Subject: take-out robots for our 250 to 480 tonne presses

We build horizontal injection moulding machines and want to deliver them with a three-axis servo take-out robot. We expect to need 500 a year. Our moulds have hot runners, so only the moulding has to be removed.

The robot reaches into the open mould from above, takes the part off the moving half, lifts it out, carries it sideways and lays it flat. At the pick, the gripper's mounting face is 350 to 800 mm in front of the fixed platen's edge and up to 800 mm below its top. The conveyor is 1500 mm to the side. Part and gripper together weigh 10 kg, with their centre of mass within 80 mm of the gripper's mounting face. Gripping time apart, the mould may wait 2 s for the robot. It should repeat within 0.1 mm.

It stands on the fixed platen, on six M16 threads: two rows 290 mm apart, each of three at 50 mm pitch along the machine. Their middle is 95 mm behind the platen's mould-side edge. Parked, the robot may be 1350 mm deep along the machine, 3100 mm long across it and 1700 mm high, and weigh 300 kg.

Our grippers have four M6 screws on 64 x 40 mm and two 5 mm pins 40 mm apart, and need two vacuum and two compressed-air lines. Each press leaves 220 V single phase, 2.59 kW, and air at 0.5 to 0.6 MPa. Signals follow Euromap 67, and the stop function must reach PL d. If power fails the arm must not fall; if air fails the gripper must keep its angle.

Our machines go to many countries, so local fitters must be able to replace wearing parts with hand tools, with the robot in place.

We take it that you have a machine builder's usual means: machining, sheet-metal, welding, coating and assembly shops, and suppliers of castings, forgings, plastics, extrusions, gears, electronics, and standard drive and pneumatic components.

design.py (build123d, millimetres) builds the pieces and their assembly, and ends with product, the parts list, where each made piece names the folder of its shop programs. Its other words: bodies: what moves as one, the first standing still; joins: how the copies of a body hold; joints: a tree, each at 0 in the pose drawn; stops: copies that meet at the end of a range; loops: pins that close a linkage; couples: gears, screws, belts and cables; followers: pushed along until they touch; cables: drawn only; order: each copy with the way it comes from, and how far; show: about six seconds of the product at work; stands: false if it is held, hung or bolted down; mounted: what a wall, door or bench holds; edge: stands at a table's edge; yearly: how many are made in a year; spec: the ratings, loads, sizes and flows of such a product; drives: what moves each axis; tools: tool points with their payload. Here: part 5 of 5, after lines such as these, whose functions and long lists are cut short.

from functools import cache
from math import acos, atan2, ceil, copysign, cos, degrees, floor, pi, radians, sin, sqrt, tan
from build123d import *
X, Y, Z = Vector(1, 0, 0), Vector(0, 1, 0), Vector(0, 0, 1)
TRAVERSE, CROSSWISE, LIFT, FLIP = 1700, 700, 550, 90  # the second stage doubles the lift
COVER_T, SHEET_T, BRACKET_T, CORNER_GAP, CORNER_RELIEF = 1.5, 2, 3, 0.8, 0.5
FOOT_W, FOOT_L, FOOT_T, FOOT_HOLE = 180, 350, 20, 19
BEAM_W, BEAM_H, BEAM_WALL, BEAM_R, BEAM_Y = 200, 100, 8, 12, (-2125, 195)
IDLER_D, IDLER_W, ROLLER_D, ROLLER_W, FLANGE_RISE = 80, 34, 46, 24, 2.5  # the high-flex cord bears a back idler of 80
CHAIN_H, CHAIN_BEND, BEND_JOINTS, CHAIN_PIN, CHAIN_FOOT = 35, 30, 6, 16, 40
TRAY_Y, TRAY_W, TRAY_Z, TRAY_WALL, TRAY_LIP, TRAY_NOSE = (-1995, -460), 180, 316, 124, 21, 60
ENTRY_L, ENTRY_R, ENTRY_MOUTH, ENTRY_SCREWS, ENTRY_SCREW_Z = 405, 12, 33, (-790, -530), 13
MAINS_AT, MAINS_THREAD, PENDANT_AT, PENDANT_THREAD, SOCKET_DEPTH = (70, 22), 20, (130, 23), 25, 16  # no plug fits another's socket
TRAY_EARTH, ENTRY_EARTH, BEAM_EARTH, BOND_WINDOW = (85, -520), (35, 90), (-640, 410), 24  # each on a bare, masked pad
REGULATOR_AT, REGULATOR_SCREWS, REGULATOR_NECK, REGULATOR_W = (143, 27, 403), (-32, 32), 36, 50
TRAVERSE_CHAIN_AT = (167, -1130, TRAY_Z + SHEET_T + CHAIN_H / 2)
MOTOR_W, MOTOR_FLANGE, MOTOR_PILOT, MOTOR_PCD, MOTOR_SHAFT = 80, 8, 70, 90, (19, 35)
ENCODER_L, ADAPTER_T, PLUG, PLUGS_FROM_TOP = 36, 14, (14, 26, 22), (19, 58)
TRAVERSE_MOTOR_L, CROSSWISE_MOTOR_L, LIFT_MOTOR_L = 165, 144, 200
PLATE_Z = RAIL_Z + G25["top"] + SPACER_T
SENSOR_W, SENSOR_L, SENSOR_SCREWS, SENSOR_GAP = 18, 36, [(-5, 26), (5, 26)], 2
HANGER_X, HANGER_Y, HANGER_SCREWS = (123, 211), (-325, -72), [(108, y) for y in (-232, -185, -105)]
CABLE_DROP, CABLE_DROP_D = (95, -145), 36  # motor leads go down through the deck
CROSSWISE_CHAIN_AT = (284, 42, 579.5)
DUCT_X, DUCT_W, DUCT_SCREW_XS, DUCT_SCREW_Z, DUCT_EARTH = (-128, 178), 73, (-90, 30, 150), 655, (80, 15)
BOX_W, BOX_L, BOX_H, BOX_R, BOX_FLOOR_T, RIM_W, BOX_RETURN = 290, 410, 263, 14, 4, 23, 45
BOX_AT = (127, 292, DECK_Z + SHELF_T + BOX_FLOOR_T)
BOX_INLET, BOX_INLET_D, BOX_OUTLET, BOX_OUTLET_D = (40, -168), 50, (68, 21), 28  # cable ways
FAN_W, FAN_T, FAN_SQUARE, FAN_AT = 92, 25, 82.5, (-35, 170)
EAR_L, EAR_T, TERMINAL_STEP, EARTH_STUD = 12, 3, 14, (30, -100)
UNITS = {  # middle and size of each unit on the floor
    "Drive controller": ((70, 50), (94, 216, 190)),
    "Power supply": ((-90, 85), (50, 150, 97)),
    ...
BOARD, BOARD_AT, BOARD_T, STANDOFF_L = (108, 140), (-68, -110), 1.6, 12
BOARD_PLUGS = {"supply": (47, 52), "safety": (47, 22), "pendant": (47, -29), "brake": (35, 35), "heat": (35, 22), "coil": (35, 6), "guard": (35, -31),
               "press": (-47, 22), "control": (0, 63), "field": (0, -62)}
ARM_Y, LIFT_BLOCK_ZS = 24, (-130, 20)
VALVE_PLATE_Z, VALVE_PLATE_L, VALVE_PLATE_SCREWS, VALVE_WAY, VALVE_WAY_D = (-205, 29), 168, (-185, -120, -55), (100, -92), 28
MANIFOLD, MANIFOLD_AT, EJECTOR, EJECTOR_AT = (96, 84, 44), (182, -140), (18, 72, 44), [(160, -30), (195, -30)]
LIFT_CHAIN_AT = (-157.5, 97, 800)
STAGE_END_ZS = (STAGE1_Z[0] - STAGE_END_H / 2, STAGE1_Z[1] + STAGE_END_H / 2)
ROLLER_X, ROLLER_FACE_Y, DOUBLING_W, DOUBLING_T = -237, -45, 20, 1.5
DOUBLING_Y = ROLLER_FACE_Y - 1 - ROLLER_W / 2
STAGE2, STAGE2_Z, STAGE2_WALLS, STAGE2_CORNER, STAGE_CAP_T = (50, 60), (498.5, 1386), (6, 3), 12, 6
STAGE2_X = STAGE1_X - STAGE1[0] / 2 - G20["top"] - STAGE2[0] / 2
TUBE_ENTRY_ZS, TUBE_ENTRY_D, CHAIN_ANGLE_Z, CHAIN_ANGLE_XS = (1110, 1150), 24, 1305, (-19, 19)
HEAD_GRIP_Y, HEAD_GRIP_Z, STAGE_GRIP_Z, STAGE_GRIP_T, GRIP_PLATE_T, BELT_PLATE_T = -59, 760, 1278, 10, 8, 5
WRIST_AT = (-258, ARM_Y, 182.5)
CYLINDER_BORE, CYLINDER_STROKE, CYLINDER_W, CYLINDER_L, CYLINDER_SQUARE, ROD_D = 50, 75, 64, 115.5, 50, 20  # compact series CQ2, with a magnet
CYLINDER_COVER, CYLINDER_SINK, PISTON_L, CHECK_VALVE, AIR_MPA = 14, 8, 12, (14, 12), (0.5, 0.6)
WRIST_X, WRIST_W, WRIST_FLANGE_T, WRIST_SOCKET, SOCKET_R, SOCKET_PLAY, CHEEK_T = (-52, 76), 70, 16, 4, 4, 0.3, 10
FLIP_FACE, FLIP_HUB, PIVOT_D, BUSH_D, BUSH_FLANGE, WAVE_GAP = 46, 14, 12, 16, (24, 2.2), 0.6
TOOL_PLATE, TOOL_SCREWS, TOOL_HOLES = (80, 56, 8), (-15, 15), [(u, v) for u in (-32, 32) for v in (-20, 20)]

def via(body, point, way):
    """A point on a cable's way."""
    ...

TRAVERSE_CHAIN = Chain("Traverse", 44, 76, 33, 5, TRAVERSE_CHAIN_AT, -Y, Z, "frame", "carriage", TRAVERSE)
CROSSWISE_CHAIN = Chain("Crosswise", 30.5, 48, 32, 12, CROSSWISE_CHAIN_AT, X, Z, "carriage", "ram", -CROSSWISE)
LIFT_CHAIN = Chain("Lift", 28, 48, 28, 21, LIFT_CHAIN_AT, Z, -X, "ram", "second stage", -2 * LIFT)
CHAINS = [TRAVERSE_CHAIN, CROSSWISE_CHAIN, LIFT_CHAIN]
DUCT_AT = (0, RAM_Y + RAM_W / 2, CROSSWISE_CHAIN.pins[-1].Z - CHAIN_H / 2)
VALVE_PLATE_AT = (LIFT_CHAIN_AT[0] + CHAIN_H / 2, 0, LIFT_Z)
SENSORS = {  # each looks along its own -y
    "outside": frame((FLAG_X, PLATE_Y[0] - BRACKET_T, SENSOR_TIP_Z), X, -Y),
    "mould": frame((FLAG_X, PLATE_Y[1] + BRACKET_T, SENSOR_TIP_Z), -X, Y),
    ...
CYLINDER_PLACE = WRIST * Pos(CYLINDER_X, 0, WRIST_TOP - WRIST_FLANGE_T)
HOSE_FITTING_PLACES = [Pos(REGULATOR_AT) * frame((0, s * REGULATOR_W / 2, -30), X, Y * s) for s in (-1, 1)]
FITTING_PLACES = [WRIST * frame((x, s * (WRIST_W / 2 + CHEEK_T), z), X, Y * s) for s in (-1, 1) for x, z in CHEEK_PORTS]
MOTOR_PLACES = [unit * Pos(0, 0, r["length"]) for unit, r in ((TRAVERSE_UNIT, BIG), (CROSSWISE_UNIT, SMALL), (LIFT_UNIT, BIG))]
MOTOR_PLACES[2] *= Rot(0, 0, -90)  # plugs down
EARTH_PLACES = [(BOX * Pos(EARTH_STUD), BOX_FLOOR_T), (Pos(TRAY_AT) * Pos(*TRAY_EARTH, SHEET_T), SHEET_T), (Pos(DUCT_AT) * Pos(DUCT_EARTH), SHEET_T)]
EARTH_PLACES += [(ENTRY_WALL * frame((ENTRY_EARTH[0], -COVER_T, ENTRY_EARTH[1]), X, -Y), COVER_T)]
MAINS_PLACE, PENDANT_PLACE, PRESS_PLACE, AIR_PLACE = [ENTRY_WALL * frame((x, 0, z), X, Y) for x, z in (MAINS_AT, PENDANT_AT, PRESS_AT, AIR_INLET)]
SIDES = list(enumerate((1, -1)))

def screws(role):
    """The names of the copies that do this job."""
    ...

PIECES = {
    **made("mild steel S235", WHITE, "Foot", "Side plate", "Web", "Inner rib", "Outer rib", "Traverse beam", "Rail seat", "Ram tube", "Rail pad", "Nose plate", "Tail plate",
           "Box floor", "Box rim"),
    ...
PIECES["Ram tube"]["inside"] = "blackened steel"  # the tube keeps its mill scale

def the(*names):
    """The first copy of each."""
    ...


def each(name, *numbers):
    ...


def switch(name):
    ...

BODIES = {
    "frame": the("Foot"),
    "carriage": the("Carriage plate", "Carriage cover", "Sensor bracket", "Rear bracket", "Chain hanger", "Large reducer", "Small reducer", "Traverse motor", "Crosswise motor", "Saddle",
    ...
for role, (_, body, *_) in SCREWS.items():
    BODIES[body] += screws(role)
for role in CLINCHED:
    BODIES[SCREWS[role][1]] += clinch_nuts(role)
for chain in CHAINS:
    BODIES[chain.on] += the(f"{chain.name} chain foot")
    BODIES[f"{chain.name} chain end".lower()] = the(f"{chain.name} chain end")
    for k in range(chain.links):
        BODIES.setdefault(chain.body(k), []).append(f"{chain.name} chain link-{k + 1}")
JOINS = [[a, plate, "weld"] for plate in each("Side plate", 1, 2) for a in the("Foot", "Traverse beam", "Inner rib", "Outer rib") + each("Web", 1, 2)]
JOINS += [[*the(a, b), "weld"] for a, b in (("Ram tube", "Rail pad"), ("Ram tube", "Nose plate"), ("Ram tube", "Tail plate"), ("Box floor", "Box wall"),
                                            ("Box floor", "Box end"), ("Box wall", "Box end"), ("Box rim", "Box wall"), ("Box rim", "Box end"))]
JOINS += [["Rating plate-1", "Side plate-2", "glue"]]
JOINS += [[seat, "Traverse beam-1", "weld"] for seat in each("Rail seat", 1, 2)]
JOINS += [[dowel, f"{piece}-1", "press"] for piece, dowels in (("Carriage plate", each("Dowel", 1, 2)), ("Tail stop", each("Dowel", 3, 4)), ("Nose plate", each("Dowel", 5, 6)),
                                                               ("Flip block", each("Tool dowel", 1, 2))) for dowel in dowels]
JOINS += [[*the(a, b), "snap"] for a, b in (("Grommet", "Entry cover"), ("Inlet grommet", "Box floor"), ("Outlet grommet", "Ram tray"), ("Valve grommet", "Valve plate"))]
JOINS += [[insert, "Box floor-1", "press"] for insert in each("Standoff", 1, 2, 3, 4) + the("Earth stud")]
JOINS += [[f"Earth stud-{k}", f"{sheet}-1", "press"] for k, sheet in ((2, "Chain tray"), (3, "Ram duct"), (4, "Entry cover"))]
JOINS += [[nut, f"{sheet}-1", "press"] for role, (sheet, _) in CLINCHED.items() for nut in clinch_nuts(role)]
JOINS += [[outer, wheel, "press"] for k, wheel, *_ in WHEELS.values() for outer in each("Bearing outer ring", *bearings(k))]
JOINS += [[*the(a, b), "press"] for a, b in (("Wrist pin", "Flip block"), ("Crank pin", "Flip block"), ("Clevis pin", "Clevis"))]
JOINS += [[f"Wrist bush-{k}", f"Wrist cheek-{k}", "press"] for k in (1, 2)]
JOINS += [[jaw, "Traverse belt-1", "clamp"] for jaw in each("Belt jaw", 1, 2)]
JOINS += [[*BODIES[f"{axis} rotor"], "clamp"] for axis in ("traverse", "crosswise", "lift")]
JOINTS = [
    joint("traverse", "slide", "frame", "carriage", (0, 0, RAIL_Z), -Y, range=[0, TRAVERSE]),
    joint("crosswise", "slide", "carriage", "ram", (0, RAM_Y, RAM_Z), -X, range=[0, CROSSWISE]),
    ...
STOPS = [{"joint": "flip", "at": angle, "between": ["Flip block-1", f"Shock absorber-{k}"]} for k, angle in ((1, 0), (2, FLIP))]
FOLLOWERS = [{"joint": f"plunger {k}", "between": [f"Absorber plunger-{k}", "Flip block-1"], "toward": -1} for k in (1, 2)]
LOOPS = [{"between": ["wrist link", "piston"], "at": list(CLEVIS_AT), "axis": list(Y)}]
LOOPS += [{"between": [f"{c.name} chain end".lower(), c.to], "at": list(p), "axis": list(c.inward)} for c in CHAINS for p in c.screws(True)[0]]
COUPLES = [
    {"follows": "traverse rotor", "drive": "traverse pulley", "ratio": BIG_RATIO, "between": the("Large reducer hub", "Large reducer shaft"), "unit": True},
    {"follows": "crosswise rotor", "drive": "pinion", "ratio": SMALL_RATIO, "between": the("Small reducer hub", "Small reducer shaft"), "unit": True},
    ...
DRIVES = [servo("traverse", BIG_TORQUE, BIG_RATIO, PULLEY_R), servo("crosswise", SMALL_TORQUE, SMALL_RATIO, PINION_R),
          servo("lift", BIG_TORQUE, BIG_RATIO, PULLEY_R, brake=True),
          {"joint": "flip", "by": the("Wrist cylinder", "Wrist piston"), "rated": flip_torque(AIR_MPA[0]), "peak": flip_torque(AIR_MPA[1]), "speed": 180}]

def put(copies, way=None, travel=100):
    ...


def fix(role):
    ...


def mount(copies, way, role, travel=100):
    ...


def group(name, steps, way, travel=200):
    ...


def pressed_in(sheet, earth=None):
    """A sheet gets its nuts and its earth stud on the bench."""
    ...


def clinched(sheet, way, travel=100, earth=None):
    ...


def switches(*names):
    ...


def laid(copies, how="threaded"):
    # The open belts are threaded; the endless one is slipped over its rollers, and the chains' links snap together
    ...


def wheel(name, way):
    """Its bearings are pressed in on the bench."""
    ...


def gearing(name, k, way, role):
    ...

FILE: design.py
def servo_motor(axis, way):
    return mount(the(f"{axis.title()} motor", f"{axis.title()} motor shaft"), way, f"{axis} motor")


def lay_chain(chain):
    links = each(f"{chain.name} chain link", *range(1, chain.links + 1))
    return [*mount(the(f"{chain.name} chain foot"), chain.inward, f"{chain.name} chain foot", 50), laid(links[::2], "opened"), laid(links[1::2], "opened"),
            laid(the(f"{chain.name} chain end"), "opened"), fix(f"{chain.name} chain end")]


FRAME_STEPS = [
    put(the("Foot")), put(each("Web", 1, 2), Z), put(["Side plate-1"], -X), put(["Side plate-2"], X), put(the("Inner rib", "Outer rib"), Z, 250),
    put(the("Traverse beam"), Z), put(each("Rail seat", 1, 2), Z), put(the("Rating plate"), X),
    *mount(each("Traverse rail", 1, 2), Z, "traverse rails"), put(each("Traverse block", 1, 3), Y, 400), put(each("Traverse block", 2, 4), Y, 200),
    *mount(each("Zone flag", 1, 2), Z, "flags"), *mount(["Zone flag-3", "Home dog-1"], -X, "dogs"),
    *mount(the("Belt holder"), Z, "holder"), *mount(the("End block"), Z, "end block"), put(["Beam buffer-2"], -Y, 20),
    *mount(the("Belt carrier"), Z, "carrier"), fix("jack"),
    *clinched("Chain tray", X, earth=2), fix("tray"), fix("beam earth"), *mount(the("Regulator bracket"), X, "regulator"),
    put(the("Regulator", "Regulator knob", "Regulator gauge", "Pressure switch", "Regulator drain"), -Z), put(the("Regulator nut"), Z),
    put(["Hose fitting-1"], -Y, 20), put(["Hose fitting-2"], Y, 20),
]
CARRIAGE_STEPS = [
    put(the("Carriage plate")), *gearing("Large", 1, Z, "traverse reducer"), put(the("Drive pulley"), -Z), *mount(the("Shaft washer"), -Z, "traverse pulley"),
    put(each("Spacer ring", 1, 2), -Z), *wheel("traverse idler 1", -Z), *wheel("traverse idler 2", -Z), put(each("Axle", 1, 2), -Z), *mount(each("Axle washer", 1, 2), Z, "idler axles"),
    *mount(the("Pinion post"), Z, "post"),
    *clinched("Chain hanger", -Z), fix("hanger"), *mount(the("Sensor bracket"), -Y, "sensor bracket"), *mount(the("Rear bracket"), Y, "rear bracket"),
    *switches("outside", "mould", "traverse limit", "ram slow", "ram out"), put(each("Dowel", 1, 2), Z, 30),
    # The belt is laid round its wheels while they lie open. A new one is spliced to the old one's end and drawn through, with the carriage in place.
    laid(the("Traverse belt bight")), laid(the("Traverse belt")),
]
RAM_STEPS = [
    put(the("Rail pad")), put(the("Ram tube"), Z), put(the("Nose plate"), -X), put(the("Tail plate"), X), *mount(the("Rack"), Z, "rack"), put(["Ram buffer-2"], X, 20),
    *mount(each("Ram rail", 1, 2), -Z, "ram rails"), put(each("Ram block", 1, 3), X, 1100), put(each("Ram block", 2, 4), X, 1000),
    *mount(the("Saddle"), -Z, "ram blocks"), *group("tail stop", [put(the("Tail stop")), put(each("Dowel", 3, 4), Z, 30)], -Z), fix("tail stop"), fix("tail stop heel"),
    put(["Ram buffer-1"], -X, 20), put(each("Dowel", 5, 6), -X, 30),
]
PINION_STEPS = [put(the("Pinion plate")), *gearing("Small", 1, Z, "crosswise reducer"), put(the("Pinion"), -Z), *mount(["Shaft washer-3"], -Z, "pinion")]
LIFT_DRIVE_STEPS = [
    put(the("Lift plate")), *gearing("Large", 2, Y, "lift reducer"), put(["Drive pulley-2"], -Y), *mount(["Shaft washer-2"], -Y, "lift pulley"), put(each("Axle", 5, 6), Y),
    *wheel("lift idler 1", -Y), *wheel("lift idler 2", -Y), put(the("Idler cheek"), -Y), *mount(each("Axle washer", 5, 6), -Y, "lift axles"),
]
HEAD_STEPS = [
    put(the("Head plate")), *mount(each("Lift block", 1, 2), -X, "lift blocks"), *group("lift drive", LIFT_DRIVE_STEPS, X), fix("lift plate"), fix("idler cheek"),
    *mount(the("Head stop"), Z, "head stop"), *mount(the("Head grip"), -X, "head grip"), *switches("arm up"),
]

def stage_end(k):
    """With its roller."""
    return [put([f"Stage end-{k}"]), put([f"Eccentric bush-{k}"], -Y), put(screws("bushes")[k - 1:k], -X, 26), put([f"Spacer ring-{k + 6}"], -Y), *wheel(f"roller {k}", -Y),
            put([f"Axle-{k + 2}"], -Y), put([f"Axle washer-{k + 2}"], Y), put(screws("roller axles")[k - 1:k], Y, 36)]


ARM_STEPS = [
    put(the("First stage")), *mount(the("Lift rail"), X, "lift rail"), *mount(the("Stage rail"), -X, "stage rail"), put(["Stage block-1"], Z, 300), put(["Stage block-2"], Z, 150),
    *group("upper end", stage_end(2), Z), *mount(the("Top plate"), Z, "stage end 1"), fix("end plate 1"), put(the("Arm buffer"), -Z, 20),
    put(the("Stage grip"), -X), *mount(the("Second stage"), -X, "stage blocks"), fix("stage grip"),
    *mount(the("Stage cap"), Z, "stage cap"), *clinched("Chain angle", Y), fix("chain angle"),
]
# The arm is lowered into its blocks. The lift belt is clamped in its anchor alone; its free end is fed up, round idlers and pulley, and only then clamped at the top.
LIFT_STEPS = [
    *group("arm", ARM_STEPS, Z, 1000), *group("lower end", [*stage_end(1), *mount(the("Arm flag"), X, "arm flag")], -Z),
    *group("lift belt", [put(the("Belt anchor")), put(the("Lift belt"), X), *mount(["Belt plate-2"], X, "anchor jaw")], -Z, 1000), laid(the("Lift belt bight")),
    *group("bottom plate", [put(the("Bottom plate")), put(the("Home buffer"), Z, 20)], -Z), fix("stage end 0"), fix("end plate 0"),
    put(["Belt jaw-3"], -Y), *mount(["Belt plate-1"], X, "lift jaw"), fix("anchor"), fix("anchor lock"),
    laid(the("Doubling belt")), *mount(the("Grip plate"), -X, "grip plate"), *mount(the("Grip jaw"), -Y, "grip jaw"),
]
CHEEK_STEPS = [[put([f"Wrist cheek-{k + 1}"]), put([f"Wrist bush-{k + 1}"], Y * s, 30), put(each(("Air fitting", "Gripper fitting")[k], 1, 2), -Y * s, 30)] for k, s in SIDES]
FLIP_STEPS = [
    put(the("Flip block")), put(the("Wrist pin"), -Y), put(the("Wrist link"), X), put(the("Crank pin"), -Y), put(each("Tool dowel", 1, 2), -X, 30),
    *mount(the("Tool plate"), -X, "tool plate"),
]
STOP_STEPS = [put(the("Stop plate")), *[put([f"Shock absorber-{k}", f"Absorber plunger-{k}"], -Z) for k in (1, 2)], put(each("Absorber nut", 1, 2), Z)]
WRIST_STEPS = [
    *mount(the("Wrist flange"), -Z, "wrist flange"), *mount(the("Wrist cylinder", "Wrist piston"), -Z, "cylinder"), fix("rod stud"), put(the("Clevis"), -Z),
    *group("flip", FLIP_STEPS, -Z), put(the("Clevis pin"), -Y), *group("cheek 1", CHEEK_STEPS[0], -Y), fix("cheek 0"),
    *group("stops", STOP_STEPS, Y), fix("stop plate 0"), put(the("Wave washer"), Y, 30), *group("cheek 2", CHEEK_STEPS[1], Y), fix("cheek 1"), fix("stop plate 1"),
]
ENTRY_STEPS = [
    *pressed_in("Entry cover", earth=4), put(the("Mains socket", "Pendant socket"), Y, 30), put(the("Mains nut", "Pendant nut"), -Y, 30),
    *mount(the("Press socket"), Y, "press socket"), put(the("Grommet"), Y, 20),
]
BOX_STEPS = [
    put(the("Box floor")), put(each("Standoff", 1, 2, 3, 4) + the("Earth stud"), -Z, 30), put(the("Earth nut"), Z, 30),
    *clinched("Box wall", Z), put(the("Box end"), Z, 300), put(the("Box rim"), Z),
    *mount(the(*UNITS), Z, "units", 280),
]
ORDER = [
    *FRAME_STEPS,
    put(each("Block spacer", 1, 2), Z), *group("carriage", CARRIAGE_STEPS, Z), fix("carriage blocks"),
    *mount(each("Belt jaw", 1, 2), X, "traverse jaws"),
    *mount(the("Buffer block"), Z, "buffer block"), put(["Beam buffer-1"], Y, 20), fix("buffer lock"), put(the("Buffer nut"), -Y, 20),
    *group("ram", RAM_STEPS, Z), fix("saddle"), *mount([switch("ram in")], -Y, "ram in", 50),
    *group("pinion drive", PINION_STEPS, Z), fix("mesh jack"), *mount(each("Mesh washer", 1, 2), Z, "pinion plate", 20),
    *servo_motor("traverse", Z), *servo_motor("crosswise", Z),
    *group("head", HEAD_STEPS, -X, 300), fix("head"), *LIFT_STEPS, *servo_motor("lift", Y), *WRIST_STEPS,
    *clinched("Ram duct", Y, earth=3), fix("duct"), *clinched("Valve plate", Y), fix("valve plate"), put(the("Valve grommet"), X, 20),
    *mount(the("Valve manifold"), X, "manifold"), *mount(each("Vacuum ejector", 1, 2), -X, "ejectors"),
    *mount(the("Box shelf"), Z, "shelf"), *group("box", BOX_STEPS, Z, 350), fix("box"),
    *mount(the("Relay board"), Z, "board", 300), {"put": the("Fan"), "path": [[0, -26, 0], [0, 0, 200]]}, fix("fan"), put(each("Fan nut", 1, 2, 3, 4), -Y, 15),
    *clinched("Ram tray", X, 800), fix("ram tray"), put(the("Inlet grommet"), Z, 20), put(the("Outlet grommet"), Y, 20),
    *[step for chain in CHAINS for step in lay_chain(chain)],
    *group("entry", ENTRY_STEPS, Z, 30),
    fix("entry cover"), put(["End cap-1"], -Y), put(["End cap-2"], Y), fix("caps"),
    *mount(the("Carriage cover"), -Y, "cover front", 200), fix("cover side 0"), fix("cover side 1"), *mount(the("Lift cover"), Z, "lift cover", 200),
    fix("lift cover top"), *mount(the("Arm cover"), -Y, "arm cover"), *mount(the("Box lid"), Z, "lid"),
]


def run(axis, chain, start, end, seconds):
    """From link to link of the axis's chain."""
    way, gear = (1 if end > start else -1), 2 if axis == "lift" else 1
    strokes = [2 * chain.pitch * k for k in range(start, end + way, way)]
    return [{"move": {axis: after / gear} | chain.held(before, after),
             "seconds": round(seconds / abs(end - start), 3), "steady": True} for before, after in zip(strokes, strokes[1:])]


SHOW = [
    *run("crosswise", CROSSWISE_CHAIN, 0, 6, 0.5), *run("lift", LIFT_CHAIN, 0, 16, 0.7), *run("crosswise", CROSSWISE_CHAIN, 6, 9, 0.3),
    *run("crosswise", CROSSWISE_CHAIN, 9, 6, 0.3), *run("lift", LIFT_CHAIN, 16, 0, 0.7), *run("traverse", TRAVERSE_CHAIN, 0, 19, 1.5),
    {"move": {"flip": FLIP}, "seconds": 0.5}, *run("lift", LIFT_CHAIN, 0, 13, 0.7), *run("lift", LIFT_CHAIN, 13, 0, 0.7),
]


def route(body, d, *corners):
    """Straight runs from corner to corner, with bends of a little over three diameters."""
    points = [Vector(c) for c in corners]
    marks = [via(body, points[0], points[1] - points[0])]
    for a, b, c in zip(points, points[1:], points[2:]):
        back = min(3.2 * d * tan(radians((b - a).get_angle(c - b)) / 2), 0.49 * (b - a).length, 0.49 * (c - b).length)
        marks += [via(body, b - (b - a).normalized() * back, b - a), via(body, b + (c - b).normalized() * back, c - b)]
    return marks + [via(body, points[-1], points[-1] - points[-2])]


def cable(d, finish, *ways):
    """Each way is a chain's lane, or a link's name followed by corners."""
    return {"d": d, "finish": finish, "through": [mark for way in ways for mark in (way if isinstance(way, list) else route(way[0], d, *way[1:]))]}


def terminal(name, end, across=0):
    (x, y), (_, l, h) = UNITS[name]
    return Vector(BOX_AT) + (x + across, y + end * (l - TERMINAL_STEP) / 2, h - TERMINAL_STEP)


def plug(name):
    return Vector(BOX_AT) + BOARD_AT + BOARD_PLUGS[name] + Z * (STANDOFF_L - BOX_FLOOR_T + BOARD_T + PLUG_H)


def over(a, b, z):
    """Up from one point, across, and down to the other."""
    a, b = Vector(a), Vector(b)
    return a, (a.X, a.Y, z), (b.X, b.Y, z), b


def into_box(u, v, z, target, height):
    """From under the deck up through the box's floor."""
    return over(INLET + (u, v, z), target, height)


def traverse_lead(d, finish, start, across, u, v, target, height):
    x, low, high = TRAVERSE_CHAIN_AT[0] + across, TRAVERSE_CHAIN_AT[2], TRAVERSE_CHAIN.pins[-1].Z
    run_in = ("frame", *start, Vector(start[-1]) - Y * 120, (x, TRAY_Y[1] - ENTRY_L + 40, low), (x, TRAVERSE_CHAIN_AT[1] + 100, low))
    return cable(d, finish, run_in, TRAVERSE_CHAIN.lane(across), ("carriage", (x, HANGER_Y[0] + 80, high), *into_box(u, v, high, target, height)))


def deck_lead(d, start, drop, u, v, target, height):
    """Down through the deck and along the hanger."""
    x, y, z = CABLE_DROP[0] + drop[0], CABLE_DROP[1] + drop[1], PLATE_Z - 15
    return cable(d, LEAD, ("carriage", *start, (x, y, Vector(start[-1]).Z), (x, y, z), (INLET.X + u, y, z), *into_box(u, v, z, target, height)))


def head_lead(start, u, w, across, inward, turn, *end):
    """Out of the box, through the crosswise chain and along the duct."""
    mouth, y, z = OUTLET + (u, 0, w), CROSSWISE_CHAIN_AT[1] + across, DUCT_AT[2] + 9
    out = over(start, mouth + Y * 31, CABLE_ROOF + u + w)
    return (("carriage", *out, (mouth.X, y, mouth.Z), (CROSSWISE_CHAIN_AT[0] - CHAIN_FOOT - 5, y, CROSSWISE_CHAIN_AT[2] + inward)),
            CROSSWISE_CHAIN.lane(across, inward), ("ram", (DUCT_X[1] - 90, y, z), (turn, y, z), *end))


def from_valves(k, x):
    """From the manifold through the valve plate, at the k-th of ten places."""
    hole = Vector(VALVE_PLATE_AT) + (0, VALVE_WAY[0] + 9 * cos(k * pi / 5), VALVE_WAY[1] + 9 * sin(k * pi / 5))
    top = VALVES + (30 + 8 * (k % 2), 15 * (k // 2 - 2), MANIFOLD[1] / 2 - 3)
    return top, top + Z * (28 + k), (top.X, hole.Y, hole.Z), (x, hole.Y, hole.Z)


def from_ejector(k, down):
    return Vector(VALVE_PLATE_AT) + (-down, EJECTOR_AT[k][0], EJECTOR_AT[k][1] - EJECTOR[1] / 2 + 10)


def wrist_line(d, finish, start, across, inward, entry, u, *end):
    """Through the lift chain and down inside the second stage."""
    foot, top = Vector(LIFT_CHAIN_AT) + (-inward, across, -CHAIN_FOOT), LIFT_CHAIN.pins[-1] + (inward, across, -CHAIN_FOOT - 30)
    x, y, z = STAGE2_X + u, ARM_Y + (5, -5)[entry], TUBE_ENTRY_ZS[entry]
    down = (top, top - Z * 50, (x, ARM_Y + 42, z + 10), (x, y, z - 7), (x, y, STAGE2_Z[0] + 80), (x - 2, y, STAGE2_Z[0] - 5))
    return cable(d, finish, ("ram", *start, foot - Z * 40, foot - Z * 10), LIFT_CHAIN.lane(across, inward), ("second stage", *down, *end))


def to_fitting(k):
    inner = (FITTING_PLACES[k] * Pos(0, 0, -CHEEK_T - 3)).position
    return (inner.X + 7 * (k % 2), ARM_Y + (5 if k > 1 else -5), inner.Z), inner


def belt_cord(z, side):
    """The doubling belt's steel cord, from the head's grip round one roller to the second stage's grip."""
    r, turn = (ROLLER_D + DOUBLING_T) / 2, [radians(a) for a in range(0, 181, 45)]
    arc = [via("first stage", (ROLLER_X + r * cos(a), DOUBLING_Y, z + side * r * sin(a)), (-sin(a), 0, side * cos(a))) for a in turn]
    return cable(1, "steel", [via("ram", (ROLLER_X + r, DOUBLING_Y, HEAD_GRIP_Z), Z * side), *arc, via("second stage", (ROLLER_X - r, DOUBLING_Y, STAGE_GRIP_Z), -Z * side)])


LEAD, HOSE, EARTH, CABLE_ROOF, PLUG_H = "black rubber", "#dcdcdc plastic", "#9ab52a plastic", BOX_AT[2] + 225, 10
INLET, OUTLET = Vector(BOX_AT[:2]) + BOX_INLET, Vector(BOX_AT) + (BOX_OUTLET[0], -BOX_L / 2, BOX_OUTLET[1])
VALVES, EARTHS = Vector(VALVE_PLATE_AT) + (BRACKET_T, *MANIFOLD_AT), [(place * Pos(0, 0, STANDOFF_L - t)).position for place, t in EARTH_PLACES]
MAINS_PINS, PENDANT_PINS, PRESS_PINS = [place.position - Y * SOCKET_DEPTH for place in (MAINS_PLACE, PENDANT_PLACE, PRESS_PLACE)]
AIR_PORT, AIR_HOLE, AIR_SWITCH = HOSE_FITTING_PLACES[0].position - Y * 12, AIR_PLACE.position, Vector(REGULATOR_AT) + (REGULATOR_W / 2 + 5, -8, -66)
ENCODERS, POWERS = [[(place * Pos((MOTOR_W + PLUG[0]) / 2, PLUG[1] / 2, length - down)).position
                     for place, length in zip(MOTOR_PLACES, (TRAVERSE_MOTOR_L, CROSSWISE_MOTOR_L, LIFT_MOTOR_L))] for down in PLUGS_FROM_TOP]
TAILS = {name: (place * Pos(0, SENSOR_L, SENSOR_W / 2)).position for name, place in SENSORS.items()}
FIELD = {name: plug("field") + X * 4 * (k - 3) for k, name in enumerate(SENSORS)}
DRIVE = [terminal("Drive controller", -1, 10 * k - 40) for k in range(9)]
PORTS = [(CYLINDER_PLACE * Pos(-CYLINDER_W / 2 - CHECK_VALVE[1], 0, z)).position for z in (-2 * CYLINDER_COVER, CYLINDER_COVER - CYLINDER_L)]
REED = (CYLINDER_PLACE * Pos(-CYLINDER_W / 2 - 1.5, -16, -19)).position
AIR = traverse_lead(8, HOSE, [AIR_PORT, AIR_PORT - Y * 60, AIR_HOLE + (-12, 250, 4), AIR_HOLE + (-2, 40, 0)], -27, -19, 0, INLET + (-19, 70, 640), 700)

# Rails: 220 V, 12 A (2.59 kVA) from the mains socket through breaker C16, line filter and contactor to the three drives.
#        24 V, 4.2 A from the supply, which is tapped behind the filter, to the controller, the relay board, the safety relay and the fan.
# Earth: from the mains socket to the stud in the tray; from there a lead each to the entry cover's stud and to the beam's screw, and one in the mains lead
#        to the stud in the box, and on to the stud on the ram. Every lug lies on bare metal under a toothed washer.
# Motors: drive 1 to traverse (5.5 A, 16.5 A peak) and drive 2 to crosswise (4.2 A, 12.6 A peak), both down through the deck;
#        drive 3 to lift (5.5 A, 16.5 A peak) through the crosswise chain; 4 x 1.5 mm2 each, and each absolute encoder's own lead beside it.
# Pendant: 24 V, 0 V and a screened data pair go to the controller's pendant port; stop button, enabling switch and reset button go to the relay board.
# Stop:  each of the safety relay's two channels runs through the pendant's button, the press's button, and the press's gate or, for teaching at low speed,
#        the enabling switch; the braking resistor's thermal switch lies in the first. When one opens, the instant contact drops RUN: the drives stop under
#        power, the lift's brake falls and the flip's valve is cut off. 0.5 s later the delayed contacts drop the contactor and both STO inputs.
#        Only the reset button starts it again, and only through the contactor's mirror contact. Without mains the drives short their motors.
#        Two more contacts of the pendant's button go straight to the press. The robot works inside the press's fence.
# Brake: 24 V, 0.5 A from RUN through the relay board, in a lead of its own.
# Press: Euromap 67. The "arm up" and "outside" switches work the mould-area-free contact by their own relays, which also lie in series with the controller's
#        "mould may close". The board gives the press 24 V (ZA9) and 0 V (ZC9); mould open and closed, ejector back and forward, reject and
#        automatic come back high, through optocouplers.
# Inputs: all seven proximity switches go to the relay board, and the pressure switch, which stops the cycle, to the controller. Two vacuum switches and
#        the cylinder's reed switches go to the manifold, whose multi-core lead also brings the controller's outputs to the five valves.
# Air:   0.5 MPa from the regulator through two chains to the manifold; a double solenoid valve works the flip, two valves the ejectors, two the grippers.
#        If the air fails, the cylinder's pilot check valves hold the tool where it is.
CABLES = [
    traverse_lead(10, LEAD, [MAINS_PINS], -17, -12, 11, terminal("Breaker", -1), 690),
    traverse_lead(9, LEAD, [PRESS_PINS - X * 15], -6.5, -2, 16, plug("press"), 700),
    traverse_lead(8, LEAD, [PRESS_PINS + X * 15], 3, 7, 16, plug("guard"), 715),
    traverse_lead(9, LEAD, [PENDANT_PINS - X * 4], 12.5, 15, 9, plug("pendant"), 727),
    traverse_lead(6, LEAD, [PENDANT_PINS + X * 5], 21, 19.5, 0, DRIVE[5], CABLE_ROOF + 8),
    traverse_lead(3, LEAD, [AIR_SWITCH, AIR_SWITCH - Y * 40, AIR_HOLE + (0, 250, 0), AIR_HOLE + (4.5, 40, 0)], 27, 14, -2, terminal("Drive controller", 1, -30), CABLE_ROOF + 28),
    AIR,
    cable(8, HOSE, *head_lead(INLET + (-19, 70, 640), -5.3, -5.3, -13, 0, VALVES.X + 12, VALVES + (8, -92, 40), VALVES + (8, -MANIFOLD[0] / 2, 15))),
    cable(8, LEAD, *head_lead(DRIVE[6], -5.3, 5.3, -4.5, 0, VALVES.X + 32, VALVES + (32, -80, 25), VALVES + (32, -37, 15))),
    cable(8, LEAD, *head_lead(DRIVE[7], 5.3, -5.3, 4.5, 0, POWERS[2].X - 10, POWERS[2] + (-24, -80, -48), POWERS[2] + (-30, -30, 0), POWERS[2] - X * 26, POWERS[2])),
    cable(6, LEAD, *head_lead(DRIVE[8], 5.3, 5.3, 13, 0, ENCODERS[2].X + 5, ENCODERS[2] + (-8, -135, -38), ENCODERS[2] + (-30, 0, -25), ENCODERS[2] - X * 22, ENCODERS[2])),
    cable(4, LEAD, *head_lead(plug("brake"), 0, 0, 0, 8, POWERS[2].X + 13, POWERS[2] + (13, -60, -45), POWERS[2] + (13, 0, -45), POWERS[2] + (13, 0, -PLUG[0] / 2))),
    cable(3, LEAD, *head_lead(FIELD["arm up"], 0, 10, 9, -8, TAILS["arm up"].X + 35, TAILS["arm up"] + (35, 0, 112), TAILS["arm up"] + X * 35, TAILS["arm up"])),
    deck_lead(8, [POWERS[0], POWERS[0] + (2, 28, 0), POWERS[0] + (2, 28, -135)], (5, -10), -12, -12, DRIVE[0], CABLE_ROOF),
    deck_lead(6, [ENCODERS[0], ENCODERS[0] + (10, 35, 0), ENCODERS[0] + (10, 35, -160)], (13, -4), -3, -14, DRIVE[1], CABLE_ROOF),
    deck_lead(8, [POWERS[1], POWERS[1] + (0, 42, 0), POWERS[1] + (-98, 42, -20), POWERS[1] + (-98, -2, -90), POWERS[1] + (-98, -2, -225)], (5, 10), 5, -14, DRIVE[2], CABLE_ROOF),
    deck_lead(6, [ENCODERS[1], ENCODERS[1] + (0, 38, 0), ENCODERS[1] + (-92, 38, -20), ENCODERS[1] + (-92, 7, -110), ENCODERS[1] + (-92, 7, -280)], (13, 4), 13, -11, DRIVE[3], CABLE_ROOF),
    *[deck_lead(3, [TAILS[name] + step for step in steps], drop, u, -2, FIELD[name], 625) for name, steps, drop, u in (
        ("outside", [(0, 0, 0), (0, 0, 24), (0, 35, 24), (95, 35, 34)], (2, -3.5), -10.5), ("ram out", [(0, 0, 0), (0, -20, 0)], (2, 3.5), -7),
        ("ram in", [(0, 0, 0), (0, -20, 0), (18, -20, 4), (18, 28, 4), (205, 28, 4)], (2, 0), -3.5))],
    *[cable(3, LEAD, ("carriage", *[TAILS[name] + step for step in steps], *into_box(u, -2, TAILS[name].Z + steps[-1][2], FIELD[name], 625))) for name, steps, u in (
        ("mould", [(0, 0, 0), (0, 0, 12), (140, 0, 12)], 0), ("traverse limit", [(0, 0, 0), (-12, 0, 0), (-12, 0, 89), (250, 0, 89)], 3.5), ("ram slow", [(0, 0, 0), (0, 80, 0)], 7))],
    *[cable(d, LEAD, ("carriage", *over(a, b, z))) for d, a, b, z in (
        (7, terminal("Breaker", 1), terminal("Line filter", -1), CABLE_ROOF - 22), (7, terminal("Line filter", 1, -10), terminal("Contactor", -1, 10), CABLE_ROOF - 12),
        (5, terminal("Line filter", 1, 10), terminal("Power supply", -1), CABLE_ROOF + 12), (7, terminal("Contactor", 1, 10), terminal("Drive controller", 1, -10), CABLE_ROOF),
        (5, terminal("Drive controller", 1, 10), terminal("Braking resistor", 1), CABLE_ROOF + 10), (4, terminal("Power supply", 1, -10), plug("supply"), 680),
        (4, terminal("Power supply", 1, 10), terminal("Drive controller", 1, 30), CABLE_ROOF + 20), (5, plug("coil"), terminal("Contactor", -1, -12), 660),
        (5, plug("control"), DRIVE[4], CABLE_ROOF + 20), (6, plug("safety"), terminal("Safety relay", 1, -5), 700),
        (4, terminal("Safety relay", 1, 5), terminal("Drive controller", 1, -20), CABLE_ROOF + 34), (3, plug("heat"), terminal("Braking resistor", -1), 650))],
    cable(3, EARTH, ("carriage", *over(terminal("Line filter", -1, -15), EARTHS[0], 615))),
    cable(3, EARTH, *head_lead(EARTHS[0], 0, -10, -9, -8, 0)[:2], ("ram", EARTHS[2] + (40, 18, 15), EARTHS[2] + Z * 15, EARTHS[2])),
    cable(3, EARTH, ("frame", MAINS_PINS - Z * 7.5, MAINS_PINS + (0, -20, -7.5), EARTHS[1] + Z * 20, EARTHS[1])),
    cable(3, EARTH, ("frame", EARTHS[1], EARTHS[1] + Z * 30, EARTHS[3] - Y * 25, EARTHS[3])),
    cable(3, EARTH, ("frame", EARTHS[1], EARTHS[1] + Z * 40, (BEAM_W / 2 + 30, *BEAM_EARTH), (BEAM_W / 2 + 2.75, *BEAM_EARTH))),
    cable(3, LEAD, ("carriage", *over(terminal("Power supply", 1), Vector(BOX_AT) + (FAN_AT[0] - 30, BOX_L / 2 - FAN_T + 5, FAN_AT[1] + FAN_W / 2), CABLE_ROOF + 15))),
    *[wrist_line(6, HOSE, [from_ejector(k, 36), from_ejector(k, 36) - Z * (70 + 8 * k), Vector(LIFT_CHAIN_AT) + (-5, 8 * k - 12, -141 - 8 * k)], 8 * k - 12, 5, 1, 7 * k - 4, *to_fitting(k)) for k in (0, 1)],
    *[wrist_line(4, HOSE, from_valves(k, LIFT_CHAIN_AT[0] + 4), 12 - 6 * k, -4, 0, 4.5 * k + 3, *to_fitting(k + 2)) for k in (0, 1)],
    *[wrist_line(6, HOSE, from_valves(2 * k + 3, LIFT_CHAIN_AT[0] + 4), -12 + 7 * k, -4, 0, -2 - 6 * k, PORTS[k] + (-29 - 6 * k, 0, 0), PORTS[k]) for k in (0, 1)],
    wrist_line(3, LEAD, from_valves(2, LIFT_CHAIN_AT[0] - 5), 8, 5, 1, 8.5, REED + (-27, 9, 12), REED),
    *[cable(d, finish, ("ram", *from_valves(6 + 2 * k + n, from_ejector(k, down).X), from_ejector(k, down) - Z * 38, from_ejector(k, down)))
      for k in (0, 1) for n, (d, finish, down) in enumerate(((4, HOSE, 18), (3, LEAD, 26)))],
    belt_cord(STAGE_END_ZS[1], 1), belt_cord(STAGE_END_ZS[0], -1),
]

product = {
    "name": "Three-axis servo take-out robot",
    "yearly": 500,
    "pieces": PIECES, "bodies": BODIES, "joins": JOINS, "joints": JOINTS, "stops": STOPS, "followers": FOLLOWERS, "loops": LOOPS, "couples": COUPLES, "drives": DRIVES,
    "tools": [{"on": "Tool plate-1", "at": list(Vector(WRIST_AT) - X * (FLIP_FACE + TOOL_PLATE[2])), "payload_kg": 10}],
    "cables": CABLES, "order": ORDER, "show": SHOW,
    "spec": {"size": [1210, 2727, 1495], "grams": 280000, "volts": 220, "watts": 2590,
             "loads": [{"on": "Tool plate-1", "newtons": 220, "way": [0, 0, -1]}]},  # the payload while the lift speeds up
    "stands": False, "mounted": the("Foot"), "edge": [-1, 0, FOOT_W / 2 + 5],
}
